**Kick-off: bump-and-go toy car that turns itself into a robot**

Our customer, a toy importer, supplies a large retail chain that reopens the price every year. He wants a battery sports car that stands up as a robot while it drives, folds again by itself, and turns away from whatever it hits. One switch, no remote control, with lights and sound. Plan for 100,000 a year.

Needs:
- Ages 3 and up. EN 71-1, ASTM F963 and EN 62115 apply.
- Supply: three AA cells (IEC LR6, up to 14.5 x 50.5 mm), 4.5 V. Cells reachable only with a tool, and no loose screw when the door is off. A reversed cell must do no harm.
- As a car, at most 240 x 100 x 70 mm, to suit the shelf carton. As a robot, at least 160 mm tall and 130 mm across the arms.
- At most 420 g with cells.
- At least 0.2 m/s on hard indoor floors. It must free itself from a wall or a chair leg.
- Each change of form within 4 s; each form held for at least 2 s, so that the child sees it.
- It survives drops from 900 mm.
- Children will force the body and arms either way, in any form, and pick the toy up by one arm. They will push it along by hand with 20 N pressing on its driven wheels. It must work afterwards, and a trapped finger must come free.

Price aim: 6.50 US dollars ex works, without cells. Expect to be asked for less next year, so keep out anything that we would later have to take out.

We have our own tool room, moulding, spraying, pad printing and assembly lines. Within an hour's drive we buy stampings, springs, turned and headed parts, die castings, circuit boards, motors, films and packaging.

---

The brief asks for three movements: driving, turning away from obstacles and changing form. A motor for each, with a reversing driver and end switches, would be the direct way. At 6.50 dollars I want one motor that always turns the same way, and no sensors. The mechanism has to do the thinking.

**Standing up over its own wheels**

The simplest robot is a car whose front half hinges up in one piece. But then the bonnet stands on end, with grille and headlamps facing the ceiling. I use a four-bar linkage instead: base, torso, chest (the bonnet) and canopy. The torso turns 94° about an ankle at y = 62 mm, measured forward from the rear axle, and is 101 mm long. The canopy is 113 mm from hinge to neck. The chest ends up within 1° of level, so the headlamps still face forward. The bonnet strip belongs to the canopy and stands up behind the head. Its tip reaches 184 mm.

The driven wheels sit at y = 86 and the raised chest ends at about the same place, so the lifted weight stays between driven and rear wheels. The cells lie low between them. The front wheels rise with the arms, so they can't carry the car. I hang them 0.6 mm off the floor, where they don't hinder steering either.

**Turning away from a wall**

A bumper switch with a steering motor would need a second motor. Instead, two 15 mm wheels sit in a round cage that swivels freely under the chassis. A vertical shaft down its centre drives a face gear on their axle. When the car is blocked, the same torque turns the cage until the wheels point somewhere useful.

A 130-size motor gives about 9,000 rpm at 4.5 V. A worm on a 24-tooth wheel and a 10:12 face gear make 28.8:1, so the wheels turn at 312 rpm: 0.25 m/s. At 1 mN m from the motor and 40 % worm efficiency, the turret shaft gets 9.6 mN m and the axle 11.5. With half of 365 g on them, the tyres skid at 0.8 × 1.8 N × 7.5 mm = 11 mN m. The motor has about four times as much near stall. How readily the cage turns on tile and wood has to be tested.

**Lifting, waiting, folding**

The same worm wheel feeds three 4:1 spur stages, 1536:1 in all. The crank turns at 35°/s. A plain crank and rod would stop the body only for an instant at each end, and the brief wants 2 s. So the crank pin, at 10 mm radius, runs in a yoke window bounded by two arcs that match the pin's own orbit. For 85° at each end the yoke stands still: 2.4 s. The change takes 2.7 s. During the rests a push on the yoke points at the crank's axis and can't turn it.

The yoke moves 14.8 mm. Two racks on it turn module 1 sectors at the ankles, of 9 mm pitch radius. I allow 0.1 kg acting at 100 mm: 0.1 N m at the ankle, 11 N at the racks and at most 0.11 N m at the crank. The worm's lead angle is 5.7°, so it also holds the body part-way, as long as friction in it stays above 0.1.

**What a child will do to it**

A rigid train would strip the first time someone pushes the robot down. Each rack is centred on the yoke by a spring in a shared window. The two together hold 14 N before they give, against the 11 N that lifting needs, and reach 32 N over the full stroke. At the chest, 101 mm from the ankle, that is 1.2 to 2.9 N besides the body's own weight, which a trapped finger can push back; nearer the ankle the force grows, to 14 N at 20 mm, so gaps there must keep fingers out. A heel stop on the base cover takes a push backward. In the train, a spring-loaded clutch with 45° teeth slips at about 0.2 N m, so a blocked body doesn't load the gears with the motor's stall torque.

The arms need no motor. As the torso turns against the chest, a bar on it draws a pusher back 7.3 mm. Two sliders on the pusher swing the front arm links out by 60°. Each arm has two parallel links 37 mm long, which keep the door facing sideways and carry it out 28 mm. Small springs centre the sliders and give when an arm is forced.

Pushing the car by hand skids the tyres, because the worm locks them. With 20 N on them that is 0.8 × 20 × 7.5 = 120 mN m, or 27 N at the face gear's 4.5 mm. A slip clutch here would cost more pieces; I let the tyres be the clutch.

**Materials and making**

At this volume nearly everything is moulded. Body, chassis and gearbox are ABS with walls of mostly 1.4 to 1.6 mm. Polystyrene is cheaper, but too brittle for a 900 mm drop, so the windows and red lenses are tinted clear ABS too. Colours come in the plastic: separate blue, red and silver mouldings cost tools once, while spraying costs labour on every toy, and that is what the yearly price talks would attack. For the same reason all four road wheels come from the same two moulds, one for the wheel and one for its insert, and the screws come in two lengths, 2.3 x 6 and 2.3 x 8.

Moulding asks for draft, about 1° on most bosses, cored screw bosses, and side pins where hinge bores run across the pull. Gears, crank, yoke, racks and sliders are acetal, which runs greased on itself and on steel. Large gears are cored to a web. The drive tyres are TPE stretched on acetal hubs.

Shafts and pins are cold headed from C10C wire and knurled where they sit tight. Three gear shafts have a 3 mm middle and 2 mm ends, so that wheels are pressed against shoulders without gauges. Contacts are stamped and nickel-plated, springs coiled, and the diffraction films that spread the lamps' light die-cut from PET.

I buy the motor, worm, speaker, slide switch, lamps, screws and two 2 x 16 gear pins.

**Leads and supply**

One board carries a voice chip, two lamps and the fuses. Ribs beside each plus contact hold a reversed cell off, and a diode clamps a reversed supply. Motor and speaker have sockets of other sizes than supply and lamps, so those leads can't be swapped with the supply's. Only the lamps' lead crosses a moving joint. It is woven between three pegs under the base cover, passes the ankle in a slack loop, climbs inside the torso and goes on into the chest. Arms and turret have no wires.

**Assembly and service**

Contacts, speaker, switch and board go into the chassis, then turret cage, racks and yoke, then the closed gearbox. The upper body is built aside on the base cover and lowered on. The drive wheels go into the turret from below, under a cover with two screws. Rear body, rear axle, cells and door come last. To reach the board again, one must pull a rear wheel and draw the axle before the rear body comes off. I accept that for a toy that is replaced, not repaired.

**Check against the brief**

- Car size: about 214 x 90 x 59 mm over the mirrors, within 240 x 100 x 70; met.
- Robot: 184 mm tall, 147 mm across, for 160 and 130; met.
- Mass: 365 g estimated with cells, of 420; met on paper, to be weighed.
- Speed: 0.25 m/s at 4.5 V, for 0.2; met by calculation. The turret's rim runs 1.1 mm off the floor, so carpet is out.
- Freeing itself: to be tested.
- Change 2.7 s, 4 allowed; met at rated motor speed. Rest 2.4 s, 2 asked; not shown: by 9,000 x 4/3 the unloaded motor nears 12,000 rpm, and the rest 1.8 s. Measure it on fresh cells; a larger crank radius adds rest.
- Cells: tool needed, bay keyed, 43.8 mm wide for 3 x 14.5 and 54.4 long for 50.5 and springs; met. Captive screw still open: 0.1 mm of thread catches in the door's lip, and further turning frees it. It needs a necked shank.
- Drop from 900 mm, lifting by one arm: to be tested.
- Forcing the body or the arms, trapped finger: to be tested. The clutch may slip anywhere from 0.15 to 0.3 N m as friction scatters, and the racks' springs have only 3 N in hand over the lift; a heavier body needs stiffer ones.
- Pushing with 20 N: to be tested, at the face gear's teeth and at the turret's module 0.5 spur gears, which take 100 mN m / 4.5 mm = 22 N; if these strip, they must be widened.
- EN 71-1, ASTM F963, EN 62115: to be tested. The motor's own fuse holds 0.5 A, which is the motor's running current, and it holds less when warm, so nuisance trips are likely: it must be changed for one that holds more, yet trips below the stall current.
- One switch, lights, sound: one slide switch, five lamps, a speaker; met on paper, but the board's parts aren't in the model yet.
- Price: not costed; quotes and cycle times are needed before release. One motor, no sensors, no spraying, shared wheels and two screw lengths serve it.

design.py (build123d, millimetres) builds the pieces and their assembly, and ends with product, the parts list, where each made piece names the folder of its shop programs. Its other words: bodies: what moves as one, the first standing still; joins: how the copies of a body hold; joints: a tree, each at 0 in the pose drawn; loops: pins that close a linkage; couples: gears, screws, belts and cables; followers: pushed along until they touch; rolls: how it runs on the floor; springs: their two ends; cables: drawn only; order: each copy with the way it comes from, and how far; show: about six seconds of the product at work; along: threaded on before the wire is fixed; pushed: stays until it is moved on; yearly: how many are made in a year; spec: the ratings, loads, sizes and flows of such a product; drives: what moves each axis. Part 1 of 3:

FILE: design.py
import math
from bisect import bisect
from functools import cache
from itertools import accumulate

from build123d import *

# Pieces are drawn as they lie in the car form: +y forward, the origin on the floor under the rear axle. The assembly raises them into the robot.

CUT, KEEP = Mode.SUBTRACT, Mode.INTERSECT

# Walls and fastenings
WALL = 1.6
LINER, LINER_MID, LINER_BACK = 1.7, 2.4, 3.3  # depth of glazing, bumper and lens under the white skin
PROUD, LENS_PROUD = -1.0, -1.3  # wings, skirts and rims stand so far out of the skin; tail lenses and number plate a little more
DRAFT, OUTSIDE = 1, 60
SHUT_OFF = 4  # lean of the edges along which a mould's parting climbs
COVE, ROOT = 0.8, 0.5  # radius of inside corners between walls, and at the roots of ribs and bosses
BOSS, PILOT, CLEAR, HEAD_ROOM, LAND = 4.6, 1.95, 2.5, 5.0, 1.3  # for 2.3 mm tapping screws; LAND is the wall under a short screw's head
SHAFT, TIGHT, RUNNING = 2.0, 1.98, 2.2  # shafts and headed pins are knurled where they sit tight; the two plain gear pins are shut in by the lid
JOURNAL, PLAY, LEAD_IN = 3.0, 0.1, 0.25  # a stepped shaft's middle, against which its gears are pressed; the play of every bearing in the gear train
HINGE_PIN, PIVOT_PIN, SHOULDER_LENGTH = 6, 12, 11.5  # lengths

# Main four-bar, as (y, z)
ANKLE, CANOPY_HINGE, NECK, COLLAR = (62, 34.5), (17.5, 43.5), (130, 35.5), (162, 17.5)
LIFT = 94  # turn of the torso from car to robot
ANKLE_X, CANOPY_X, COLLAR_X = 36.2, 32.2, 10.4  # under the heads of the hinge pins
NECK_X, TRUNNION, NECK_SCREW, NECK_CAP = 13.7, 3.2, (18, 132), (28.4, 31.4)  # the canopy's trunnions lie in seats of the hood, each closed by a screwed cap

# Wheels
WHEEL_D, WHEEL_WIDTH, WHEEL_X, HUB_X, RIM_D, INSERT, TREADS = 32, 9.5, 34, 32, 25, 2.2, 20
REAR_AXLE, FRONT_AXLE, ARCH = (0, 16), (132.5, 16.6), 18
WHEEL_FLOOR = 40.4  # axle and pins are pressed to the floor of the wheels' bores

# Arms, as (x, y) on the right side
SHOULDERS, WRISTS = ((26.1, 132.4), (29.1, 143.9)), ((32.5, 96), (35.5, 107.5))
LINK_Z, LINK_HEIGHT, WRIST_PIN, SHOULDER_PIN = 26, 7, 2.7, 3
DOOR_SCREWS, DOOR_SEAT, FIST_X = ((101.8, 32.8), (101.8, 18.6)), 35, 28.5
PUSH_BAR, PUSH_PIN, PUSH_D = (162.3, 24.5), (22.8, 147.5), 2.4  # the torso's bar (y, z) and the sliders' pins (x, y)
SHELF, CHEST_SCREW, HEADLAMP = 23.2, (29.6, 153), (22, 164.3)
SLIDER_X, SLIDER_Z, SLIDER_TOP, WINDOW, CHANNEL = 15.4, 25.75, 28.5, (145.6, 160), 3.6  # each arm's slider rides on the pusher, with a spring in the windows of both

# Chassis
FLOOR, FLOOR_TOP, COVER_FOOT, HUMP, LEDGE = 7, 8.6, 16.5, 50.3, 25.8  # the folded torso lands on the ledge
BAY_X, BAY_Y, BAY_ROOF, CELL_Z, CELL_PITCH = 27.7, (3.8, 47.6), 23.1, 15.7, 14.6  # three AA cells (IEC LR6)
CONTACT, DOOR_SCREW, DOOR_TONGUE, DOOR_WALL = 0.5, (13, -1), 14, 2
CELL_KEY, KEY_FOOT, KEY_PROUD = (3.1, 4.4), 13.2, 0.7  # ribs each side of a plus contact pass an LR6's 5.5 x 1 nub, and hold a reversed cell's flat end off
TERMINAL_TAB, BRIDGE_TAB = (-6.4, -4.7), (-1.5, 1.5)
SPEAKER, SPEAKER_D, SWITCH, SWITCH_HOLES = (0, -12.2), 27, (9, 54, 13), 7.5
BOARD, BOARD_SIZE, BOARD_HOLE = (0, -15, 22), (42, 24, 1.6), (18, 8.5)
SOCKETS = {"motor": (-12.5, 6), "lamps": (-17, -1.5), "supply": (10.6, 6), "speaker": (14, -3)}  # pin 1 of each socket on the board
SOCKET_PITCH = {"motor": 2.5, "lamps": 2, "supply": 2, "speaker": 1.5}  # the sockets are JST PH; the motor's is JST EH and the speaker's JST ZH, so that no plug fits another's socket
COVER_POST, COVER_EAR, TAIL_POST, SILL_POST = (22, 80.5), (22, 5, 29), (29, -8, 30), (35.8, 80)
CANOPY_POST, SCREEN_POST = (28.6, 78, 45.3), (26, 104, 36.7)
FLAP_POST = (4.5, 126.3, 33.6)  # a tab of the glazing is screwed under the flap's root, so that the glazing's shell carries neck and head
FILM, FILM_Z, FILM_BEND, SCREEN_SLOPE = 0.2, 51.8, 72, 19  # the film frame lies level under the roof, and slopes under the windscreen
CANOPY_FILM, CANOPY_FILM_Y, SCREEN_FILM, SCREEN_FILM_AT = (44, 42), 50.6, (43, 37), 29.3  # the last: down the slope from the bend

# Turret
TURRET, RING_D = (0, 86), 43
SLEEVE, TURRET_SEAT, WELL_CEILING, WELL_TOP, TURRET_FLOOR = 5, 16.6, 17.2, 18.4, (1.1, 2.4)  # the base rests on the seat round the cage's sleeve
DRIVE_WHEEL_D, DRIVE_HUB_D, DRIVE_WHEEL_X, DRIVE_AXLE_X, CROWN_X, TURRET_SCREW = 15, 12, 7.5, 14.4, 4.8, 10.5

# Gearing: one worm feeds the turret's wheels (28.8 : 1) and the lift crank (1536 : 1)
MODULE, WORM_PLAY, SHIFT = 0.5, 0.05, 0.3
WORM_D, WORM_LENGTH, WORM_WHEEL, PINION, WHEEL, LAST_PINION, CLUTCH_GEAR = 5, 9, 24, 10, 40, 12, 48
TAKE_OFF, IDLER, TURRET_GEAR = 18, 46, 18
CROWN, CROWN_MODULE, CROWN_PINION_Z = 12, 0.75, (11.5, 14.3)
CLUTCH_TEETH, DOG_RADII, CLUTCH_LUG, CAP_D = 12, (4.6, 6.6), (6.9, 8.6, 2.2), 18.4  # the lugs: radius from, to, half width
WORM_SHAFT, MOTOR_FACE, MOTOR_Z = (-6.5, 55), 46.5, 36.5
MOTOR_D, MOTOR_FLATS, MOTOR_LENGTH, MOTOR_BOSSES, MOTOR_SHAFT = 20.1, 15.1, 25, ((6.15, 1.7), (10, 2.3)), (-28.6, 9.4)  # FA-130; the bosses front and rear, as diameter and length
CASE_FLOOR, CASE_SEAM, CASE_ROOF, TRAIN_Z, TRAIN_TOP = 27.3, 28.7, 45, 20.6, 23.4
WORM_WHEEL_Z, TAKE_OFF_TOP, CLUTCH_Z = 30.1, 24.6, 36
CASE_POSTS = ((-12, 9), (12, 9), (-22.5, 58.5), (22.5, 58.5))
SECTOR, RACK_X, RACK_BED = 18, (30.2, 33.2), 15.6  # sectors and racks are module 1
CRANK_RADIUS, CRANK_PIN, CRANK_JOURNAL, CRANK_DISC, YOKE_HALF = 10, 4, 6.7, 12.2, 7.8
RACK_SPRING, RACK_SPRING_Z = (5.6, 0.6, 28), 19.8  # outside, wire, fitted length; it lies half in a rack's window and half in the yoke's

# The car's skin: control points of half sections from tail to nose, sill to roof, as (x, y, z)
def station(y, *points):
    return [(x, y, z) for x, z in points]


SKIN = [
    [(37.5, -26.5, 0), (35.5, -28, 0), (32, -29.3, 0), (28, -30, 0), (23, -30.5, 0), (16, -31, 0), (8, -31.3, 0), (0, -31.3, 0)],
    [(38.8, -25, 0), (36.8, -27, 4), (33.5, -29, 9), (29, -30.5, 13), (23.5, -32, 15), (16, -33, 15.5), (8, -33.5, 15.5), (0, -33.5, 15.5)],
    [(40.3, -22.7, 0), (38.6, -24.5, 9), (36, -27, 18), (32, -29.5, 25), (25, -33.3, 28), (16, -36, 28.5), (8, -37, 28.5), (0, -37.2, 28.5)],
    [(41.8, -19.5, 0), (40.4, -21, 13), (38.3, -23.3, 26), (34.5, -26.5, 34), (26, -31.5, 37.5), (16, -34.5, 38.5), (8, -35.6, 38.5), (0, -36, 38.5)],
    [(42.7, -16, 0), (41.8, -16.5, 15), (40.7, -17.5, 29), (37, -20, 37.5), (28.5, -25, 42.5), (18, -28, 43.5), (9, -29, 44), (0, -29, 44)],
    [(43.2, -9, 0), (42.7, -9, 16), (42.2, -9, 31), (40.5, -10, 39.5), (32.5, -12, 42.5), (25, -13, 46), (13, -13, 48), (0, -13, 48.5)],
    station(3, (43.3, 0), (42.8, 17), (42.4, 32), (41.3, 40), (34.5, 43.5), (28.5, 50.5), (15, 52.3), (0, 52.8)),
    station(19, (42.5, 0), (42, 17), (41.3, 30), (39.3, 40), (35, 44.5), (29.5, 54.5), (15, 56), (0, 56.5)),
    station(36, (40, 0), (39.5, 17), (39.1, 30), (38.8, 40), (35.5, 45.5), (29.5, 56.5), (15, 58.4), (0, 59)),
    station(56, (40.2, 0), (39.7, 17), (39.4, 30), (39.1, 40), (36, 46), (29.5, 57), (15, 58.8), (0, 59.3)),
    station(76, (41, 0), (40.5, 17), (40.2, 30), (39.9, 40), (36.3, 45.5), (30, 54.5), (15, 56.3), (0, 57)),
    station(94, (41.7, 0), (41.2, 17), (40.9, 30), (40.5, 39.5), (37.3, 43.5), (31.5, 48), (16, 50.3), (0, 51)),
    station(110, (42.4, 0), (41.9, 17), (41.6, 29), (41.2, 37.5), (37.5, 40.3), (31, 41.5), (16, 44), (0, 45)),
    station(123, (42.8, 0), (42.3, 17), (42, 28), (41.7, 36.5), (37, 39), (29, 39.3), (15, 40), (0, 40.3)),
    station(136, (42.9, 0), (42.4, 17), (42, 27), (41.6, 36), (36, 38.5), (27, 37.8), (14, 38), (0, 38.3)),
    [(42.8, 146, 0), (42, 146, 15), (41.3, 147, 25), (39.7, 149, 32.5), (33.5, 150.5, 35), (25, 151, 34.3), (13, 151, 34.5), (0, 151, 34.8)],
    [(41.8, 151, 0), (40.4, 153, 12), (39, 155, 21), (36.3, 158, 27.5), (30.5, 161, 30), (22, 163, 30.2), (12, 163.5, 30.3), (0, 163.5, 30.5)],
    [(40.6, 154, 0), (38.6, 157, 8), (36.3, 160, 15), (32.6, 163.5, 21), (26.6, 168, 25.5), (20, 171, 27), (11, 172.8, 27.5), (0, 173.3, 27.5)],
    [(39.6, 156, 0), (37.8, 158.7, 4), (35.5, 161.7, 8), (32, 165.3, 12), (26.5, 169.4, 14.5), (20, 172.3, 15.5), (11, 174.2, 16), (0, 174.8, 16)],
    [(38.9, 157.3, 0), (37.4, 159.7, 0), (35.5, 162.4, 0), (32.3, 166, 0), (26.8, 170.1, 0), (20.2, 173, 0), (11, 174.9, 0), (0, 175.5, 0)],
]

# ---------------------------------------------------------------- sketches and features

AXES = {"x": ((0, 1, 0), (0, 0, 1), (1, 0, 0)), "y": ((1, 0, 0), (0, 0, 1), (0, 1, 0)), "z": ((1, 0, 0), (0, 1, 0), (0, 0, 1))}


def polar(r, angle, at=(0, 0)):
    return at[0] + r * math.cos(math.radians(angle)), at[1] + r * math.sin(math.radians(angle))


def bearing(a, b):
    return math.degrees(math.atan2(b[1] - a[1], b[0] - a[0]))


def swung(point, about, angle):
    return polar(math.dist(point, about), bearing(about, point) + angle, about)


def meeting(a, ra, b, rb, side):
    """Where two circles cross, left (1) or right (-1) of the way from a to b."""
    d = math.dist(a, b)
    return polar(ra, bearing(a, b) + side * math.degrees(math.acos((ra**2 + d**2 - rb**2) / (2 * ra * d))), a)


def sym(half):
    """A whole outline, or cloud of corners, from its right half."""
    return [*half, *[(-p[0], *p[1:]) for p in half[::-1] if p[0]]]


def pair(*places):
    return [(side * p[0], *p[1:]) for p in places for side in (1, -1)]


def rect(u0, u1, v0, v1, r=0):
    return [(u0, v0, r), (u1, v0, r), (u1, v1, r), (u0, v1, r)]


def sketch(points, hollow=0):
    """A face through corners (u, v); (u, v, r) is rounded, and so are all hollow corners if a radius is given."""
    if sum(p[0] * q[1] - q[0] * p[1] for p, q in zip(points, points[1:] + points[:1])) < 0:
        points = points[::-1]
    corners, edges = [], []
    for before, p, after in zip(points[-1:] + points, points, points[1:] + points[:1]):
        at = Vector(p[:2])
        a, b = Vector(before[:2]) - at, Vector(after[:2]) - at
        half = math.radians(a.get_angle(b)) / 2
        r = p[2] if len(p) > 2 and p[2] else hollow * (a.cross(b).Z > 0)
        if r and half < 1.56:
            leg = min(r / math.tan(half), 0.46 * a.length, 0.46 * b.length)
            a, b = a.normalized(), b.normalized()
            corners.append((at + a * leg, at + (a + b).normalized() * leg * (1 - math.sin(half)) / math.cos(half), at + b * leg))
        else:
            corners.append((at,))
    for here, there in zip(corners, corners[1:] + corners[:1]):
        edges += [Edge.make_three_point_arc(*here)] if len(here) > 1 else []
        edges.append(Edge.make_line(here[-1], there[0]))
    return Face(Wire(edges))


def level(axis, u, v, start, way):
    along, up, normal = map(Vector, AXES[axis])
    return Plane(along * u + up * v + normal * start, along, normal * math.copysign(1, way))


def pad(points, axis, start, end, draft=0):
    """An outline (x, y), (y, z) or (x, z), extruded along the third axis; with draft it narrows toward the end."""
    plane = level(axis, 0, 0, start, end - start)
    flip = plane.y_dir.dot(Vector(AXES[axis][1]))
    face = sketch([(p[0], p[1] * flip, *p[2:]) for p in points], 0.3 * bool(draft))
    return plane.location * extrude(face, abs(end - start), taper=draft, mode=Mode.PRIVATE).solid()


def post(at, d, start, end, draft=0, axis="z"):
    """A round boss, pin or hole of diameter d at its start."""
    plane, tip = level(axis, at[0], at[1], start, end - start), d / 2 - abs(end - start) * math.tan(math.radians(draft))
    return Solid.make_cone(d / 2, tip, abs(end - start), plane) if draft else Solid.make_cylinder(d / 2, abs(end - start), plane)


def pilot(at, start, end, axis="z"):
    """The cored hole in which a tapping screw cuts its thread."""
    return post(at, PILOT, start, end, 0.8, axis)


def turned(profile, at=(0, 0), axis="z"):
    """A profile of (radius, height), revolved."""
    return level(axis, *at, 0, 1).location * revolve(Plane.XZ * sketch(profile), Axis.Z, mode=Mode.PRIVATE).solid()


def bore(d, start, end, at=(0, 0), axis="z"):
    """A through hole with a lead-in at each end."""
    r, wide = d / 2, d / 2 + LEAD_IN + 0.1
    return turned([(0, start - 0.1), (wide, start - 0.1), (r, start + LEAD_IN), (r, end - LEAD_IN), (wide, end + 0.1), (0, end + 0.1)], at, axis)


def both(*solids):
    return [*solids, *[s.mirror(Plane.YZ) for s in solids]]


def ring_of(solid, count):
    return [solid.rotate(Axis.Z, 360 * k / count) for k in range(count)]


def lug(profile, x0, x1, parting):
    """A plate across x with a side profile (y, z); its faces have draft both ways from the height of the parting."""
    lean = 40 * math.tan(math.radians(0.7))
    section = [(x0, parting), (x0 + lean, parting - 40), (x1 - lean, parting - 40), (x1, parting), (x1 - lean, parting + 40), (x0 + lean, parting + 40)]
    return (pad(profile, "x", x0 - 1, x1 + 1) & pad(section, "y", -60, 200)).solid()


def facets(corners):
    return ConvexPolyhedron(corners, mode=Mode.PRIVATE).solid()


def grown(solid, by, mouth):
    """A convex faceted body with its faces moved out, or in for its hollow; the face toward mouth moves 1 out."""
    body = Solid.make_box(400, 400, 400, Plane(solid.center() - Vector(200, 200, 200)))
    for face in solid.faces():
        normal = face.normal_at()
        body = body.split(Plane(face.center() + normal * (1 if normal.dot(Vector(mouth)) > 0.999 else by), z_dir=normal), Keep.BOTTOM)
    return body


def hollow(solid, mouth):
    """The room in a convex faceted body, open toward mouth, with round corners."""
    return offset(grown(solid, -WALL - COVE, mouth), COVE, mode=Mode.PRIVATE).solid()


def domed(solid, r):
    """A wall's outside, or the room in it, with the edges of its top rounded."""
    return solid.fillet(r, solid.faces().sort_by(Axis.Z)[-1].edges())


def rooted(solid, z, r=ROOT, way=1):
    """A wall, rib or boss with a fillet round its root, on a floor at height z, or under a roof if way is -1."""
    floor = pad(rect(-OUTSIDE, OUTSIDE, -OUTSIDE, 2 * OUTSIDE), "z", z, z - way * OUTSIDE)
    whole = (solid + floor).solid()
    root = whole.faces().filter_by_position(Axis.Z, z - 1e-4, z + 1e-4).sort_by(SortBy.AREA)[-1].inner_wires()[0]
    return (whole.fillet(r, root.edges()) - floor).solid()


def edges_at(part, *middles):
    """The edges whose middles lie nearest to the places given."""
    edges = [(edge @ 0.5, edge) for edge in part.edges()]
    return [min(edges, key=lambda e: (e[0] - Vector(middle)).length)[1] for middle in middles]


def stripe(width, *points):
    """The outline of a band along a row of points."""
    ways = [bearing(a, b) for a, b in zip(points, points[1:])]
    across = [bearing((0, 0), polar(1, a, polar(1, b))) + 90 for a, b in zip(ways[:1] + ways, ways + ways[-1:])]
    return [polar(width / 2, a, p) for p, a in zip(points, across)] + [polar(-width / 2, a, p) for p, a in zip(points, across)][::-1]


def relief(body, depth, *marks):
    """The layer of a body that is engraved from below (from above, if the depth is negative) within outlines, or round dimples (x, y, d)."""
    prisms = [pad(m, "z", -60, 60) if isinstance(m, list) else post(m, m[2], -60, 60) for m in marks]
    return [s for prism in prisms for part in (prism & body).solids() for s in (part - body.moved(Pos(0, 0, depth))).solids()]


@cache
def weights(count, t):
    """The share of each control point in a clamped cubic B-spline, t from 0 to count - 3."""
    knots = [0] * 3 + list(range(count - 2)) + [count - 3] * 3
    t = min(t, count - 3 - 1e-9)
    row = [float(a <= t < b) for a, b in zip(knots, knots[1:])]
    for n in (1, 2, 3):
        rise = [(t - a) / (b - a) if b > a else 0 for a, b in zip(knots, knots[n:])]
        row = [row[i] * rise[i] + row[i + 1] * (1 - rise[i + 1]) for i in range(len(row) - 1)]
    return row


def blend(points, t):
    return [sum(w * p[k] for w, p in zip(weights(len(points), t), points) if w) for k in range(3)]


@cache
def even_steps(count):
    """Places round the sections, evenly spaced: a loft through uneven lines bulges."""
    fine = [[blend(sym(row), k / 10) for row in SKIN] for k in range(10 * (2 * len(SKIN[0]) - 4) + 1)]
    run = [0, *accumulate(sum(map(math.dist, a, b)) for a, b in zip(fine, fine[1:]))]
    spots = [(min(bisect(run, s := run[-1] * k / (count - 1)), len(run) - 1), s) for k in range(count)]
    return [(i - (run[i] - s) / (run[i] - run[i - 1])) / 10 for i, s in spots]


@cache
def skin(depth=0):
    """The solid car, less a layer of that depth."""
    net = [[Vector(p) for p in sym(row)] for row in SKIN]
    rows, columns = len(net), len(net[0])

    def sunk(i, j):
        normal = (net[i][min(j + 1, columns - 1)] - net[i][j]).normalized() if j < columns - 1 else Vector()
        across = normal + ((net[i][j] - net[i][j - 1]).normalized() if j else Vector())
        along = sum(((b - a).normalized() for a, b in ((net[max(i - 1, 0)][j], net[i][j]), (net[i][j], net[min(i + 1, rows - 1)][j])) if a != b), Vector())
        normal = along.cross(across)
        if net[i][j].Z == 0:
            rim = across if i in (0, rows - 1) else along
            normal = Vector(rim.Y, -rim.X) * math.copysign(1, Vector(rim.Y, -rim.X).dot(net[i][j] - Vector(0, 70)))
        return tuple(net[i][j] - normal.normalized() * depth)

    net = [[sunk(i, j) for j in range(columns)] for i in range(rows)]
    net = [[blend(column, k / 2) for column in zip(*net)] for k in range(2 * rows - 5)]
    lines = [Edge.make_spline([Vector(blend(row, t)) for row in net], parameters=list(range(len(net)))) for t in even_steps(49)]
    shell = Shell.make_loft([Wire([line]) for line in lines]).face()
    solid = Solid(Shell([shell, Face(shell.outer_wire())]))
    return solid if solid.volume > 0 else Solid(solid.wrapped.Reversed())


def panel(outer, inner, *regions):
    """What lies between two depths of the skin, within the regions."""
    return [s for region in regions for part in (region & skin(outer)).solids() for s in (part - skin(inner)).solids()]


def hung(depth, *solids):
    """Bosses and lugs, ended in the wall that they hang from."""
    return [s for solid in solids for s in (solid & skin(depth)).solids()]


def plan(half):
    return pad(sym(half), "z", 5, 62)


def arches(axle, flare=0.4):
    """Wheel arches, open downward."""
    (y, z), r = axle, ARCH
    return both(post(axle, 2 * r, 32.5, 48, axis="x"), pad([(y - r + 0.01, z + 0.4), (y + r - 0.01, z + 0.4), (y + r + flare, 2), (y - r - flare, 2)], "x", 32.5, 48))


def core_pin(at, d, start):
    """A cross hole that a side core forms, from x = start outward."""
    return post(at, d, start, OUTSIDE, axis="x")


def eye(at, r, height):
    """The side profile of a lug with a round end about a pin, running up (or down) by height."""
    way = math.copysign(1, height)
    return [(at[0] - r, at[1] - way * r, r), (at[0] + r, at[1] - way * r, r), (at[0] + r + 0.3, at[1] + height), (at[0] - r - 0.3, at[1] + height)]


def teeth(count, shift=0, module=MODULE):
    """An involute gear's outline, 20 degrees, with a tooth on +x and a tenth of a module of backlash."""
    pitch, angle = module * count / 2, math.radians(20)
    base, root, tip = pitch * math.cos(angle), pitch - module * (1.25 - shift), pitch + module * (1 + shift)
    involute = lambda a: math.tan(a) - a
    half = lambda r: math.degrees((math.pi / 2 + 2 * shift * math.tan(angle) - 0.1) / count + involute(angle) - involute(math.acos(min(base / r, 1))))
    while 2 * tip * math.radians(half(tip)) < 0.24:
        tip -= 0.02
    low, edges = max(base, root), []
    for k in range(count):
        at = lambda r, side, k=k: polar(r, 360 * k / count + side * half(r))
        for side in (-1, 1):
            edges.append(Edge.make_three_point_arc(at(low, side), at((low + tip) / 2, side), at(tip, side)))
            edges += [Edge.make_line(at(root, side), at(low, side))] if low > root else []
        edges += [Edge.make_line(at(tip, -1), at(tip, 1)), Edge.make_line(at(root, 1), at(root, -1, k + 1))]
    face = Face(Wire(edges))
    return face if face.normal_at().Z > 0 else -face


def toothed(count, shift, z0, z1, module=MODULE):
    return extrude(Plane.XY.offset(z0) * teeth(count, shift, module), z1 - z0, mode=Mode.PRIVATE).solid()


def centres(a, b):
    return MODULE * (a + b) / 2


# Shafts of the gear train
MOTOR_X = WORM_SHAFT[0] - centres(WORM_WHEEL, WORM_D / MODULE) - WORM_PLAY
SECOND_SHAFT = polar(centres(PINION, WHEEL), -20, WORM_SHAFT)
THIRD_SHAFT = polar(centres(PINION, WHEEL), -46, SECOND_SHAFT)
CRANK = polar(centres(LAST_PINION, CLUTCH_GEAR), -111, THIRD_SHAFT)
IDLER_POST = meeting(WORM_SHAFT, centres(TAKE_OFF, IDLER), TURRET, centres(IDLER, TURRET_GEAR), -1)
THROW = SECTOR / 2 * math.radians(LIFT) / 2
TORSO_LENGTH, TORSO_ANGLE = math.dist(ANKLE, COLLAR), bearing(ANKLE, COLLAR)
CELLS = [sum(BAY_Y) / 2 + k * CELL_PITCH for k in (-1, 0, 1)]
CELL_WAYS = list(zip(CELLS, (1, -1, 1)))  # each cell's y, and the side of its plus end

# ---------------------------------------------------------------- body panels

# Seams, as right halves in plan (x, y), or from the side (y, z), or from the end (x, z)
CANOPY_EDGE = [(0, 160.8), (7.8, 160.3, 2), (10.8, 151, 40), (11.8, 141, 40), (11.8, 125), (20.3, 125), (35, 111.4), (38.2, 111.6), (36.3, 102, 40), (34.2, 92, 60), (31.5, 77, 80), (30.8, 50, 200), (32.4, 26, 60), (32.4, 10.6), (29, 9.2), (25.2, 8.7), (0, 8.7)]
ROOF_OPENING = [(0, 122.3), (19.6, 122), (32.8, 108.4), (29.8, 92, 60), (26.2, 77, 80), (25.4, 45, 200), (25.2, 4), (0, 4)]
GLASS_TAB = [(0, 129.8), (1.4, 129.8), (2.4, 130.4), (8.6, 130.4, 3), (8.6, 126.4, 3), (11.6, 123.4, 3)]  # its notch clears the head's gate
GLASS_EDGE = [*GLASS_TAB, (20.2, 123.2), (35, 109), (44, 103), (44, 29.6), (37.5, 29.6), (32.6, 25.2), (29, 22), (29, 14), (26, 9.2), (19, 7.7, 20), (0, 6.6)]
COWL = [(12.3, 125.6), (20.6, 125.6), (35.2, 112.1), (39, 112.4)]
HOOD_EDGE = [(0, 161.3), (8.2, 160.8, 2.4), (11.3, 151.1, 40), (12.3, 141, 40), *COWL, (48, 112.4), (48, 180), (0, 180)]
AIR_DAM = [(0, 14), (18, 14, 2), (22.5, 19.2, 2), (27, 19.5, 1), (27.8, 15, 6), (32.5, 7.5), (48, 7.5), (48, 2), (0, 2)]
HEADLIGHT = [(22.6, 22.4), (36, 23.4), (37, 27.8), (22.6, 25.8)]
GRILLE = [(0, 24.4), (2.2, 26.1, 1.5), (20.6, 26.3, 2.5), (20.6, 19.8, 3.5), (2.4, 19.6, 2), (0, 21.6)]
KIDNEY = rect(2.35, 19.1, 21.1, 24.8, 1.6)
GRILLE_PEG, GRILLE_PEG_END = (0, 23), 167.5  # the surround's peg passes through the lens; its gate lies on the free end
DOOR_EDGE = [(64, 40.2), (110, 40.2), (120.4, 30.2), (116, 9.2), (100.5, 8.5), (95, 13.2, 10), (84.6, 21.6, 20), (74, 24.3, 30), (65.8, 25.2), (64.5, 32, 15)]
SIDE_EDGE = [(91.8, 9.6), (91.6, 13.6, 2), (84, 21, 20), (74, 23.6, 30), (65.2, 24.5), (63.8, 32, 15), (63.3, 40.2), (35, 40.2, 8), (28.3, 43.6), (27.8, 60), (-36, 60), (-36, 36.5), (-25.6, 36.5), (-25.3, 29, 8), (-21.7, 10.5, 1.5), (-10, 10.5), (10, 8), (27, 7.8, 3), (40, 12, 6), (70, 9.4, 60)]
SKIRT = [(95, 5), (95, 27), (62, 24.2, 30), (46, 26.4, 40), (32, 32, 40), (19, 38, 20), (4, 39.2, 20), (-9, 36.8, 14), (-19.4, 27.4, 16), (-20.6, 15), (-21.2, 5)]
SCOOP = [(62, 23), (58, 27.4), (47, 29.4, 25), (38, 34.4, 15), (32, 37.6, 6), (20, 37), (32, 28), (46, 23)]
WING_EDGE = [(15.3, -33), (22.3, -30.9, 12), (28.7, -25.9, 12), (32.4, -18.6, 20), (33.4, -11.2)]
CABIN = [(0, 100), (36, 100), (36, 29.5), (38.8, 28.4), (33.4, 24), (33.4, 8.6), (31, 6.5), (24.5, 6.5), (24.5, -13, 14), (16.3, -24, 4), *WING_EDGE, (35.1, -19), (35.3, -45), (0, -45)]
DECK_EDGE = [(0, 5.2), (19, 5.7, 20), (26.2, 5.8), (26.2, 0), (28.4, -1), (28.4, -5.4), (26.2, -5.4), (26.2, -13, 8), (21.5, -20.5), (19, -24.2), (15.65, -24.2), (15.65, -30), (0, -30.4)]
BUMPER_EDGE = [(0, -30.6), (16, -30.3), (20.5, -27.6), (25, -23), (30, -14), (32, -11.2), (34, -11.2), (34.3, -19), (46, -19), (46, -45), (0, -45)]
INSERT_EDGE = [(0, 33), (18, 32.6), (29.4, 31.6, 2), (30.8, 29, 3), (29.6, 26.6, 2), (17.3, 24.4, 2), (12.6, 15.2), (0, 15)]
TRIM_EDGE = [(18.2, 32.8), (29.5, 31.8, 2), (31, 29, 3), (29.7, 26.4, 2), (17.45, 24.25, 2), (12.8, 15.2), (14.8, 14.2), (18.9, 22.6, 2), (32, 24.7, 2), (33, 29, 5), (32, 33.2, 2), (18.2, 34.1)]
HEAD_PEGS = pair((3, 143))
PLATE_EDGE = rect(-12, 12, 24.8, 31.4, 1)
INSERT_PEG, TRIM_PEG, PLATE_PEG, LENS_PEG, PEG = (22, 28.6), (25, 24.6), (7, 28), (30.4, 37.45), 1.6
DECK_FILM, DECK_FILM_AT, DECK_FILM_TILT, DECK_LAMPS = (36, 26), (0, -11, 42.4), 15, (3, -8.5)  # the board's two lamps stand under the film


def lamp_openings(end=177):
    """Headlamp and grille openings, drawn out forward."""
    ahead = pad(sym([(0, 165), (22, 162.6), (30, 158), (33.4, 153), (34.6, 149), (45, 149), (45, 200), (0, 200)]), "z", 15, 32)
    return [(s & ahead).solid() for s in (*both(pad(HEADLIGHT, "y", 148, end)), pad(sym(GRILLE), "y", 148, end))]


@cache
def hood_blank():
    with BuildPart() as part:
        add(panel(0, WALL, plan(HOOD_EDGE)))
        lip = [(12.4, 125.7), (20.7, 125.7), (33, 114.3), (33.8, 115.2), (21.3, 127.2), (12.4, 127.2)]
        add(both(*hung(WALL / 2, pad(lip, "z", 44, 35.2, 0.6))))
        add([pad(sym(AIR_DAM), "y", 140, 180), *arches(FRONT_AXLE), *both(pad([(104, 46.5), (121.2, 30.4), (125, 2), (104, 2)], "x", 38, 48))], mode=CUT)
        posts = [post(s, 6.8, 39, LINK_Z + LINK_HEIGHT / 2 + 0.1, DRAFT) for s in SHOULDERS] + [post(CHEST_SCREW, BOSS + 0.3, 36, SHELF, DRAFT), post(NECK_SCREW, BOSS + 0.3, 40, NECK_CAP[1], DRAFT)]
        keeper = pad(rect(SLIDER_X - 0.6, SLIDER_X + 0.6, 140, 155), "z", 38, SLIDER_TOP + 0.15, 0.6)  # holds slider and pusher down
        stop = pad([(35.4, 145.55), (38.6, 145.3), (40, 146.6), (40, 150.2), (35.4, 150.2)], "z", 36, 27.2, 0.6)  # meets the front link when an arm is pulled wide
        add(both(*hung(WALL / 2, *posts, keeper, stop, lug(eye(NECK, 3.3, 5), NECK_X - 1.4, NECK_X + 1.6, 38))))
        half = (TRUNNION + PLAY) / 2
        add(both(pad([(NECK[0] - half - 0.05, 31), (NECK[0] + half + 0.05, 31), (NECK[0] + half, NECK[1] + half, half), (NECK[0] - half, NECK[1] + half, half)], "x", NECK_X - 2, NECK_X + 1.8)), mode=CUT)
        foot, tip = LINK_Z + LINK_HEIGHT / 2 + 0.1, LINK_Z - LINK_HEIGHT / 2 + SHOULDER_LENGTH + 0.1
        holes = [hole for s in SHOULDERS for hole in (post(s, SHOULDER_PIN + 0.6, foot - 0.1, foot + 0.5, 40), post(s, SHOULDER_PIN - 0.02, foot, foot + 2.9), post(s, SHOULDER_PIN - 0.02, foot + 2.9, tip, 0.7))]
        add(both(*holes, pilot(CHEST_SCREW, 22.5, 30.5), pilot(NECK_SCREW, NECK_CAP[1] - 0.5, 37)), mode=CUT)
    return part.part


def make_hood():
    with BuildPart() as part:
        add(hood_blank())
        add(lamp_openings(), mode=CUT)
    return part.part


def make_neck_cap():
    """Drawn about its screw; its peg stands in the hood's seat, under the trunnion."""
    (low, top), reach = NECK_CAP, math.dist(NECK_SCREW, (NECK_X, NECK[0]))
    with BuildPart() as part:
        add([post((0, 0), 5.6, low, top), pad([(0.65, -2.72), (reach + 0.35, -1.5), (reach + 0.35, 1.5), (0.65, 2.72)], "z", low, top)])
        add([post((reach, 0), TRUNNION - 0.1, low, top), post((reach, 0), TRUNNION - 0.1, top, NECK[1] - (TRUNNION + PLAY) / 2, DRAFT)])
        add(bore(CLEAR, low, top), mode=CUT)
    return part.part


def make_lamp_lens():
    band = pad(sym([(0, 166.3), (16, 165, 30), (26, 161.3, 15), (32, 156.8, 10), (33.6, 152.4), (40, 152.4), (40, 180), (0, 180)]), "z", 15, 32)
    with BuildPart() as part:
        add(panel(LINER, LINER_BACK, (band & pad(rect(-36.6, 36.6, 20.2, 28.4), "y", 150, 178, 0.7)).solid()))
        lamp = [(22.9, 22.65), (35.2, 23.6), (36, 27.3), (22.9, 25.6)]
        add(both(*panel(WALL / 2, LINER_MID, pad(lamp, "y", 152, 178), pad(rect(2.6, 18.8, 21.4, 24.55, 1.4), "y", 160, 178))))
        add(both(*panel(0, WALL, *[pad(rect(x, x + 0.9, 21.7, 24.25), "y", 160, 178) for x in range(4, 18, 2)])))  # grille bars
        add(post(GRILLE_PEG, PEG + 0.3, 175, GRILLE_PEG_END, 0.6, "y"), mode=CUT)
    return part.part


def make_grille_surround():
    rim = [(0, 24.25), (2.25, 25.98, 1.4), (20.48, 26.18, 2.4), (20.48, 19.92, 3.4), (2.45, 19.72, 1.9), (0, 21.75)]
    with BuildPart() as part:
        add(panel(PROUD, WALL, pad(sym(rim), "y", 166, 178, 0.6)))
        add(both(pad(KIDNEY, "y", 177, 165, 0.6)), mode=CUT)
        add(pad(sym([(0, 170.1), (7, 169.9, 60), (15, 169, 60), (22, 167.4), (22, 160), (0, 160)]), "z", 24.4, 27), mode=CUT)  # blunts the rear edge
        add(hung(WALL / 2, post(GRILLE_PEG, PEG + 0.1, 175, GRILLE_PEG_END, 0.6, "y")))
    return part.part


@cache
def chest_frame_blank():
    deck = [(148, SHELF), (161.2, SHELF), (161.4, 19.8), (178, 19.8), (178, 18.6), (160, 18.6), (159.8, SHELF - WALL), (148, SHELF - WALL)]
    with BuildPart() as part:
        add(panel(LINER, LINER_BACK, pad(rect(-33.2, 33.2, 156, 180), "z", 8.3, 19.8, DRAFT)))
        add(hung(LINER_MID, pad(rect(-32.6, 32.6, 18.6, 19.8), "y", 160, 180)))
        add(hung(LINER_BACK + 0.2, (pad(deck, "x", -33, 33) & pad(sym([(0, 148.4), (24, 148.4), (27, 150.2), (32.6, 150.2), (32.6, 156.5), (27, 162), (0, 162)]), "z", 18, 24, DRAFT)).solid()))
        add(pad(rect(-7.8, 7.8, 140, 167.5), "z", 25, 17, 0.6), mode=CUT)
        splitter = pad(sym([(0, 176), (12, 175.2, 30), (19.5, 173.4, 2), (25.5, 168.2), (22, 165), (0, 165)]), "z", 8.3, 10.3)
        add((splitter - skin(LINER_MID)).solids())
        add(both(lug([(159.1, 14.6, 2.9), (164.9, 14.6, 2.9), (165.1, 19), (161.3, 19), (161.1, 22.5), (158.9, 22.5)], 7.8, COLLAR_X, 22.5)))
        add(both(pad(rect(SLIDER_X + CHANNEL + 0.08, SLIDER_X + CHANNEL + 1.35, 148.7, 160.8), "z", SHELF, SHELF + WALL, DRAFT)))  # guide the arm pusher
        add(both(pad(rect(18, 25, 161, 163.6), "z", 19.6, 20.4)))  # roofs the punch's way
        add(both(post(CHEST_SCREW, CLEAR, 20, 25), post(HEADLAMP, 3.1, 17, 21), pad(rect(COLLAR_X - 0.15, 18.6, 159.4, 164), "z", 24, 17, DRAFT), pad([(25, 159.2), (29.4, 159.2), (33, 155.6), (36, 155.6), (36, 164.05), (25, 164.05)], "z", 24, COLLAR[1], DRAFT)), mode=CUT)
    return part.part


def chest_cores():
    """The collar pin's bore, and a straight way for the punch that presses the pin."""
    return [core_pin(COLLAR, TIGHT, 7), core_pin(COLLAR, 3.7, COLLAR_X)]


def make_chest_frame():
    with BuildPart() as part:
        add(chest_frame_blank())
        add(both(*chest_cores()), mode=CUT)
    return part.part


@cache
def canopy_blank():
    x, y, z = CANOPY_POST
    with BuildPart() as part:
        add(panel(0, WALL, (plan(CANOPY_EDGE) - plan(ROOF_OPENING)).solid()))
        add(both(*hung(WALL / 2, lug(eye(NECK, 2.9, 5), 9, 11.7, 38), lug(eye(NECK, 2.8, 5), 10.5, 11.95, NECK[1]), lug(eye(CANOPY_HINGE, 2.9, 10), CANOPY_X - 2.5, CANOPY_X, 50), post((x, y), BOSS + 0.2, 56, z, DRAFT))))
        add(both(turned([(0, 11), (TRUNNION / 2, 11), (TRUNNION / 2, NECK_X + 1.2), (TRUNNION / 2 - 0.3, NECK_X + 1.5), (0, NECK_X + 1.5)], NECK, "x")))
        add(hung(WALL / 2, *[post(p, 2.5, 39, 29.5, 0.8) for p in HEAD_PEGS]))
        add(both(*hung(WALL / 2, post(FLAP_POST, BOSS + 0.3, 41, FLAP_POST[2], DRAFT))))
        add((pad(stripe(0.6, *sym([(6.6, 159), (9.4, 151), (10.4, 141), (10.4, 127)][::-1])), "z", 25, 45) - skin(0.3)).solids(), mode=CUT)  # the flap's border
        add(both(pilot((x, y), z - 1, z + 5.7), pilot(FLAP_POST, FLAP_POST[2] - 0.5, FLAP_POST[2] + 5.2)), mode=CUT)
    return part.part


def canopy_cores():
    return [core_pin(CANOPY_HINGE, TIGHT, 28)]


def make_canopy_frame():
    with BuildPart() as part:
        add(canopy_blank())
        add(both(*canopy_cores()), mode=CUT)
    return part.part


def make_canopy_glazing():
    x, y, z = CANOPY_POST
    with BuildPart() as part:
        add(panel(LINER, LINER_BACK, plan(GLASS_EDGE)))
        add(both(pad([(0, 2), (0, 44), (28.8, 44), (35.2, 40.6, 8), (101, 40.6), (112, 37.5), (112, 2)], "x", 30, 48), pad([(36, 95), (33.1, 100), (33.1, 114), (48, 114), (48, 95)], "z", 30, 50)), mode=CUT)
        add(both(*hung(LINER_MID, post((x, y), 7.6, 56, z - LAND, 0.7))))
        add(both(*hung(LINER_MID, post(SCREEN_POST, BOSS + 0.2, 45, SCREEN_POST[2], DRAFT))))
        add(both(pilot(SCREEN_POST, SCREEN_POST[2] - 0.5, SCREEN_POST[2] + 5.2)), mode=CUT)
        headers = [plan([(0, y + 3), (12, y + 2.6, 40), (25, y), (25, y + 0.9), (12, y + 3.5, 40), (0, y + 3.9)]) for y in (77, 79)]
        add([s for groove in headers for s in (groove - skin(LINER + 0.35)).solids()], mode=CUT)
        add(both(*panel(WALL / 2, LINER_MID, pad(rect(1, 2.2, 22, 28, 0.5), "z", 50, 58))))  # roof fins
        add(both(post((x, y), BOSS + 0.5, 58, z, 0.7), post((x, y), CLEAR, z - 3, z + 1)), mode=CUT)
        add(both(*hung(LINER_MID, post(FLAP_POST, 7.8, 41, FLAP_POST[2] - LAND, DRAFT))))
        add(both(post(FLAP_POST, BOSS + 0.8, 41, FLAP_POST[2], DRAFT), post(FLAP_POST, CLEAR, 31, 35)), mode=CUT)
    return part.part


def make_film_frame():
    x, y, z = CANOPY_POST
    low, screen_low = z - LAND - WALL, SCREEN_POST[2] - LAND
    under = lambda drop: pad([(20, 20), (20, FILM_Z - drop), (FILM_BEND - drop / 6, FILM_Z - drop), polar(55, -SCREEN_SLOPE, (FILM_BEND - drop / 6, FILM_Z - drop)), (124, 20)], "x", -35, 35)
    outline = pad(sym([(0, 24.8), (26.8, 24.8, 3), (27.2, 32.6), (30.5, 38.4), (30.5, 108.2), (22.7, 119.2), (0, 119.2)]), "z", 32, 54, SHUT_OFF - 0.5)
    with BuildPart() as part:
        add(hung(LINER_BACK + 0.15, (outline & under(0)).solid()))
        add(hung(LINER_BACK + 1.4, under(1.2)), mode=CUT)
        cups = [(post((x, y), 11.5, 53, low, SHUT_OFF) & outline).solid(), post((x, y), 6.4, low, low + WALL, DRAFT), post(SCREEN_POST, 7.4, 43, screen_low, DRAFT)]
        add(both(*hung(LINER_BACK + 0.15, *[(cup & under(0.2)).solid() for cup in cups])))
        add([pad(rect(-20.6, 20.6, 31, 70.4, 2), "z", 54, 49), pad(rect(-20.2, 20.2, 83.6, 115.8, 2), "z", 54, 30)], mode=CUT)
        add(both(post((x, y), 8, 54, low + WALL, 0.7), post(SCREEN_POST, 5.05, 44, SCREEN_POST[2], DRAFT), post((x, y), CLEAR, low - 1, z), post(SCREEN_POST, CLEAR, screen_low - 1, 40)), mode=CUT)
    return part.part


def make_canopy_film():
    with BuildPart() as part:
        with BuildSketch():
            RectangleRounded(*CANOPY_FILM, 2)
        extrude(amount=FILM)
    return part.part


def make_windscreen_film():
    with BuildPart() as part:
        with BuildSketch():
            RectangleRounded(*SCREEN_FILM, 2)
        extrude(amount=FILM)
    return part.part


def make_deck_film():
    with BuildPart() as part:
        with BuildSketch():
            RectangleRounded(*DECK_FILM, 2)
        extrude(amount=FILM)
    return part.part


def make_head():
    helmet = facets(sym([(8.4, 133, 39), (10.4, 138, 39), (10.4, 146, 39), (7.5, 151.3, 39), (3, 153.3, 39), (8, 133.3, 29), (10, 138, 29), (10, 146, 29), (7.1, 151, 29), (2.8, 152.8, 29), (5, 134.6, 25.4), (7.5, 139, 25.4), (7.3, 146, 25.4), (4, 149.8, 25.4), (2.5, 137, 24.2), (3.5, 146, 24)]))
    collar = facets(sym([(8.1, 130.7, 39), (8.1, 135, 39), (7.7, 130.9, 26.5), (7.7, 135, 28.5), (5.6, 131.1, 24.4), (5.6, 132.8, 24.4)]))
    brow = facets(sym([(4, 141.4, 26), (4.2, 146, 26), (2.5, 148.4, 26), (2.2, 141.9, 22.8), (2.4, 145, 22.6), (1.4, 147, 23.2)]))
    mask = facets(sym([(3.6, 141.2, 26), (3.6, 137, 26), (1.6, 134.2, 26), (1.6, 140.8, 23.1), (1.8, 137.6, 23.4), (0.8, 135.4, 24.1)]))
    horn = facets([(3, 141.6, 26), (3, 145.5, 26), (3.3, 142, 23.4), (3.3, 145, 23.3), (8.3, 142.2, 24.8), (8, 146.6, 24.8), (11, 142.5, 30), (10.6, 150.3, 30), (11.3, 142.3, 39), (10.9, 150.6, 39), (7, 141.8, 39), (7, 149, 39)])
    cheek = facets([(4, 133.8, 39), (9, 133.8, 39), (10.9, 139.6, 39), (4, 139.6, 39), (8.6, 134.1, 28.6), (10.5, 139.3, 28.6), (5.2, 134.2, 24.9), (7.2, 138.4, 24.7), (4.4, 138, 24.5)])
    with BuildPart() as part:
        add([helmet, collar, brow, mask, *both(horn, cheek), post((0, 143.4), 3, 24, 22.4)])
        add(grown(helmet, -1.3, (0, 0, 1)), mode=CUT)
        add([post(p, 4.6, 24.8, 33.4, DRAFT) for p in HEAD_PEGS])
        eye_socket, crest = [(3.9, 141.3), (7.2, 141.3), (6.4, 139.9), (4.2, 139.5)], [(3.6, 147.2), (6.2, 147.4), (4.4, 149.6)]
        add(both(*relief(helmet, 0.5, eye_socket, crest), *relief(horn, 0.35, *[rect(4.4, 5.8, y, y + 0.5) for y in (142.6, 143.5, 144.4)]), *relief(cheek, 0.35, (7.9, 136.4, 2))), mode=CUT)
        add(relief(collar, 0.4, rect(-3.4, 3.4, 131.6, 132.4)), mode=CUT)
        add(skin(LINER), mode=KEEP)
        add([*[hole for p in HEAD_PEGS for hole in (post(p, 2.6, 39, 27.4, 0.8), post(p, 3.2, 33.5, 32.7, 30))], pad(rect(-6, 6, 131.9, 133.1), "z", 40, 27, 0.6)], mode=CUT)
    return part.part

def door(side):
    with BuildPart() as part:
        add(panel(0, WALL, pad(DOOR_EDGE, "x", 35, 48)))
        add([*arches(FRONT_AXLE)[:2], pad([(30, 90), (35, 92), (37.2, 102), (39, 111), (39, 116), (30, 116)], "z", 34, 45)], mode=CUT)
        tongues = [pad(rect(y - 1.25, y + 1.25, z, z + 1.3), "x", 43, x + WRIST_PIN / 2 + 0.05, 0.6) for x, y in WRISTS for z in (20.7, 30)]  # close the wrist slots
        add(hung(WALL / 2, *tongues, *[post(s, BOSS + 0.15, 43, DOOR_SEAT, 0.6, "x") for s in DOOR_SCREWS], pad(rect(84, 85.6, 28, 37.5), "x", 43, 37.4, 0.6), pad(rect(85, 101, 35.6, 36.8), "x", 43, 37.6, 0.6)))
        add(hung(WALL / 2, pad(rect(66.4, 67.8, 28, 32), "x", 43, ANKLE_X + 0.1, 0.6)))  # shuts against the base cover
        mirror_shell = facets([(39, 97.5, 36.6), (39, 103.5, 36.6), (39, 102.6, 39.8), (39, 97.5, 39.8), (44.4, 97.7, 37), (44, 101.4, 37.1), (43.6, 100.8, 39.5), (44.4, 97.7, 39.6), (45.2, 98.2, 38.2), (45, 100, 38.2)])
        add((mirror_shell - skin(WALL / 2)).solids())
        add([pilot(s, 33.5, 40.15, axis="x") for s in DOOR_SCREWS], mode=CUT)
        if side < 0:
            mirror(about=Plane.YZ, mode=Mode.REPLACE)
    return part.part


def make_right_door():
    return door(1)


def make_left_door():
    return door(-1)


def cabin():
    """What the rear body leaves open for canopy, deck, lenses and bumper."""
    return pad(sym(CABIN), "z", 58, 22, 0.55)


def make_rear_body():
    x, y, z = TAIL_POST
    sx, sy = SILL_POST
    wing = pad([(12, -36), (30, -36), (31.2, -14, 20), (29.6, 0, 30), (31, 14), (12, 14)], "z", 38, 60)
    sill = pad([(sx - 2.4, sy - 2.4, 2.4), (40, sy - 2.4), (40, sy + 2.4), (sx - 2.4, sy + 2.4, 2.4)], "z", 15.4, FLOOR_TOP, DRAFT)
    gusset = facets([(x, sy + side * half, z) for x0, half, z in ((38.1, 2.42, 15.3), (38.85, 3.2, 26)) for x in (x0, 43) for side in (1, -1)])
    with BuildPart() as part:
        add(panel(0, WALL, pad(rect(-38, 96, 6, 62), "x", 10, 48)))
        add(panel(PROUD, WALL / 2, pad(SKIRT, "x", 37, 48), wing))
        add(panel(PROUD / 2, WALL / 2, pad(SCOOP, "x", 37, 48)))
        add(hung(WALL / 2, gusset))
        add(pad(SIDE_EDGE, "x", 0, 50), mode=KEEP)
        add(hung(WALL / 2, pad(rect(14, 19.8, -27.7, -24.1), "z", 46, 35.4, SHUT_OFF)))
        add([cabin(), *arches(REAR_AXLE, 1)[:2]], mode=CUT)
        add(hung(WALL / 2, post((x, y), BOSS + 0.3, 50, z, 0.6), sill))
        add(pad(rect(0, 18.9, -26.85, -24.95), "z", 35.4, 37))  # ties the wings
        add([pilot((x, y), z - 1, z + 9), pilot(SILL_POST, 7, 16)], mode=CUT)
        mirror(about=Plane.YZ)
    return part.part


def make_deck_window():
    _, y, z = DECK_FILM_AT
    seat = [polar(-10, DECK_FILM_TILT, (y, z)), polar(10, DECK_FILM_TILT, (y, z))]
    with BuildPart() as part:
        add(panel(LINER, LINER_BACK, pad(sym(DECK_EDGE), "z", 35, 62)))
        add((plan([(0, -28.4), (12, -27.4, 20), (16, -25.6), (16, -24.9), (12, -26.7, 20), (0, -27.7)]) - skin(LINER + 0.35)).solids(), mode=CUT)
        add(both(*(pad(rect(16.4, 18.2, -19, -17.2), "z", 35, 55) - skin(LINER + 0.35)).solids()), mode=CUT)
        add(both(*hung(LINER_MID, lug([*seat, (seat[1][0] + 0.2, 55), (seat[0][0] - 0.2, 55)], 16.1, 17.5, 52))))  # carry the film
    return part.part


def pegs(at, outer, inner):
    """A peg along y between two depths of the tail."""
    return panel(outer, inner, post(at, PEG, -42, -15, axis="y"))


def make_rear_bumper():
    with BuildPart() as part:
        add(panel(LINER, LINER_BACK, (plan(BUMPER_EDGE) & pad([(-45, 14.2), (-29, 14.2), (-23, 10.8), (-5, 11.2), (-5, 50), (-45, 50)], "x", -48, 48)).solid()))
        add([post(p, PEG + 0.15, -42, -16, axis="y") for p in pair(INSERT_PEG, TRIM_PEG, LENS_PEG)], mode=CUT)
    return part.part


def make_bumper_insert():
    with BuildPart() as part:
        add(panel(0, WALL, pad(sym(INSERT_EDGE), "y", -42, -20)))
        add(both(*pegs(INSERT_PEG, WALL / 2, LINER_BACK + 0.2)))
        add([post(p, PEG + 0.15, -42, -22, axis="y") for p in pair(PLATE_PEG)], mode=CUT)
    return part.part


def make_number_plate():
    with BuildPart() as part:
        add(panel(LENS_PROUD, -0.05, pad(PLATE_EDGE, "y", -42, -25)))
        add(both(*pegs(PLATE_PEG, PROUD, WALL)))
    return part.part


def rear_trim(side):
    with BuildPart() as part:
        add(panel(0, WALL, pad(TRIM_EDGE, "y", -42, -20)))
        add(pegs(TRIM_PEG, WALL / 2, LINER_BACK + 0.2))
        if side < 0:
            mirror(about=Plane.YZ, mode=Mode.REPLACE)
    return part.part


def make_right_rear_trim():
    return rear_trim(1)


def make_left_rear_trim():
    return rear_trim(-1)


def tail_lens(side):
    corner = pad([(15.6, -40), (34.4, -40), (34.9, -15.5), (28.4, -15.5), (23, -25), (15.6, -31)], "z", 36.6, 50, 0.55)
    with BuildPart() as part:
        add(panel(LENS_PROUD, WALL, (cabin().moved(Pos(0, -0.04)) & corner).solid()))
        add(pad([(15, 39.4), (22, 39.4), (31, 41.7), (33.5, 43.5), (15, 43.5)], "y", -42, -10), mode=CUT)  # blunts the top edge
        add((pad(rect(17, 29, 37.5, 38), "y", -42, -15) - skin(PROUD)).solids(), mode=CUT)
        add(post(LENS_PEG, PEG, -26.5, -20.4, 0.6, "y"))
        if side < 0:
            mirror(about=Plane.YZ, mode=Mode.REPLACE)
    return part.part


def make_right_tail_lens():
    return tail_lens(1)


def make_left_tail_lens():
    return tail_lens(-1)


# ---------------------------------------------------------------- torso: y runs from the ankle to the collar pin, the belly is toward -z

KNEE_JEWEL, KNEE_SEAT, BELLY_SEAT = (18, 36), -9, -12.8
TRUNK = [(8, 45, 0), (22, 62, 0), (21, 90, 0), (7.5, 45.7, -7.5), (20.5, 63, -6), (20, 89.6, -7), (6.5, 54, -12.8), (11.5, 64, -12.8), (11.5, 82, -12.8), (5, 89.2, -12.8)]
RIBCAGE = [(19.5, 72, 0), (26.3, 86, 0), (26, 89.9, 0), (25.3, 86, -5), (25, 89.5, -5), (18.6, 73, -6.5), (10, 75, -12), (12, 82, -12.4), (18.5, 86, -10.6), (6, 89.3, -12.4), (17, 89.3, -10.4)]
PECTORAL = [(11.8, 70.6, -9), (11.8, 82, -9), (23.8, 86, 0), (21, 72, 0), (12, 71.3, -13.6), (12, 81, -13.8), (22.6, 85, -9), (19.4, 72.6, -9.4), (17, 78, -12.4)]
THIGH = [(9.6, 36, 0), (25.5, 36, 0), (28.2, 46, 0), (26.6, 53, 0), (21, 61, 0), (9.6, 55, 0), (10.1, 37, -8), (24.6, 37, -7), (27, 46, -7), (25.4, 52, -7), (20.5, 58, -6.5), (10.1, 54, -8), (14, 45.6, -12.4), (22, 45.6, -12.4), (23, 50, -12), (19.5, 54, -12), (13.2, 51, -12.6)]
KNEE = [(9.5, 26, 0), (27.3, 26, 0), (27.3, 35, 0), (24, 46, 0), (9.5, 46, 0), (9.9, 26.5, -6), (26.6, 26.5, -6), (26.6, 35, -6), (23.6, 45.6, -6), (9.9, 45.6, -6), *[(x, y, KNEE_SEAT) for x, y in ((14, 27), (22, 27), (25, 33), (25, 38), (22.5, 45.2), (13.5, 45.2), (11, 38), (11, 33))]]
TORSO_EDGE = [(0, 26), (27.3, 26), (27.3, 35), (26.2, 38.4), (28.2, 46), (26.6, 53), (21.3, 61), (22, 62), (21.5, 76), (26.3, 86), (26, 90), (0, 90)]
BELT_EDGE = [(0, 60), (6.5, 60), (18.6, 69.8), (21.2, 65), (9, 54.4), (7, 46.6), (0, 46.6)]
TORSO_PEGS = ((-2.9, 43), (2.9, 43))  # grip the lamps' lead
BELLY_PADS = [[(-3.6, 75.6), (3.6, 75.6), (1.4, 86), (-1.4, 86)], rect(-2.2, 2.2, 70.4, 72.2), rect(-2, 2, 64, 65.8)]
TORSO_SCREWS, TORSO_LAMP, NECK_WIRES = ((18, 33, 0), (18.6, 84.5, -2)), (0, 48.4, 2.6), 12


@cache
def torso_bodies():
    return [facets(sym(TRUNK)), facets(sym(RIBCAGE)), *both(facets(THIGH), facets(KNEE))]


@cache
def torso_outside():
    with BuildPart() as part:
        add([*torso_bodies(), *both(facets(PECTORAL))])
        add(both(pad(rect(9.8, 26.2, 20, 45.3), "z", -20, KNEE_SEAT, 0.6)), mode=CUT)
    return part.part


def sector_gaps(start, end):
    """The tooth gaps of an ankle sector, module 1, drawn out sideways."""
    first = -110 - LIFT - TORSO_ANGLE
    fan = sketch([(0, 0), *[polar(12, a) for a in (-16, 30, 75, 120, 156)]]) - teeth(SECTOR, 0, 1)
    return (Plane.YZ.offset(start).location * extrude(fan.face().rotate(Axis.Z, first), end - start, dir=(0, 0, 1), mode=Mode.PRIVATE)).solid()


@cache
def torso_blank():
    first = -110 - LIFT - TORSO_ANGLE
    bar = swung((PUSH_BAR[0] - ANKLE[0], PUSH_BAR[1] - ANKLE[1]), (0, 0), -TORSO_ANGLE)
    reach = TORSO_LENGTH
    with BuildPart() as part:
        add(torso_outside())
        rooms = [grown(b, -WALL, (0, 0, 1)) for b in torso_bodies()]
        add([*rooms[:2], *rooms[3::2], *[(r & pad(rect(-30, 30, 20, 70), "z", KNEE_SEAT + WALL, 2)).solid() for r in rooms[2::2]]], mode=CUT)
        add([s for x, y, z in pair(*TORSO_SCREWS) for s in (post((x, y), BOSS + 0.2, -14, z, 0.6) & torso_outside()).solids()])
        add([pad(p, "z", BELLY_SEAT + 0.5, z, DRAFT) for p, z in zip(BELLY_PADS, (-16.6, -16.8, -15.8))])
        add(both(pad(rect(KNEE_JEWEL[0] - 0.9, KNEE_JEWEL[0] + 0.9, 39.6, 45.6), "z", KNEE_SEAT + 0.5, KNEE_SEAT - 2.6)))
        collar_slot, vent, knee_disc = [(11.5, 87), (20.5, 86.7), (20.5, 88.2), (11.5, 87.5)], rect(14, 17.6, 73, 74.2), [(31.4, 0), (31.5, -5.6, 3.4), (38.5, -5.6, 3.4), (38.6, 0)]
        add(both(*relief(torso_outside(), 0.4, collar_slot, vent, stripe(0.5, (12.4, 77.4), (20, 76.4)), (15.4, 80, 1.3), (9.6, 86, 1.3), (19.4, 48, 1.3))), mode=CUT)
        add(both(lug(knee_disc, 8.6, 10.4, 0), lug([(y - 4, z) + tuple(r) for y, z, *r in knee_disc], 26.2, 28, 0)))
        shin = [*[polar(10.3, first + a) for a in range(-8, 153, 16)], (8, -4.6), (17, -4.8), (28, -5.4), (28.2, 0), (25.8, 0), (25, 1.5), (12, 3.6), (2, 4.6)]
        blade = [(RACK_X[0], -12), (RACK_X[1], -12), (RACK_X[1], 17.5), (28.4, 27.6), (24.5, 27.6), (24.5, 26.2), (27.2, 23.5), (RACK_X[0], 16.5)]
        leg = (pad(shin, "x", 22, 35) & (pad(blade, "z", 0, 12, 0.6) + pad(blade, "z", 0, -12, 0.6))).solid()
        add(both(leg))
        add(both(*relief(leg, 0.5, stripe(1, (31.7, 11), (31.7, 17), (28.4, 24)))), mode=CUT)
        neck = [(88.9, -7), (96, -4), (reach + 3, -2.8, 2.8), (reach + 2.9, 2.5, 4), (bar[0] + 2.1, bar[1] + 2.2, 2), (bar[0] - 2.1, bar[1] + 2.2, 2), (bar[0] - 3, 1.3, 2), (90.3, 0), (88.8, 0)]
        add([*both(lug(neck, 4.3, 7.5, bar[1])), post(bar, PUSH_D, -5, 5, axis="x")])
        add([pilot((x, y), z + 1, z - 5.6) for x, y, z in pair(*TORSO_SCREWS)] + [pad(rect(NECK_WIRES - 1.6, NECK_WIRES + 1.6, 87, 91), "z", 1, -2.2)], mode=CUT)
        add(both(post(KNEE_JEWEL, 2.1, KNEE_SEAT - 1, KNEE_SEAT + WALL + 0.1)), mode=CUT)
    return part.part


def torso_cores():
    return [sector_gaps(29.5, OUTSIDE), core_pin((0, 0), RUNNING, 29.5), core_pin((TORSO_LENGTH, 0), SHAFT + PLAY, 3.6)]


def make_torso_front():
    with BuildPart() as part:
        add(torso_blank())
        add(both(*torso_cores()), mode=CUT)
    return part.part
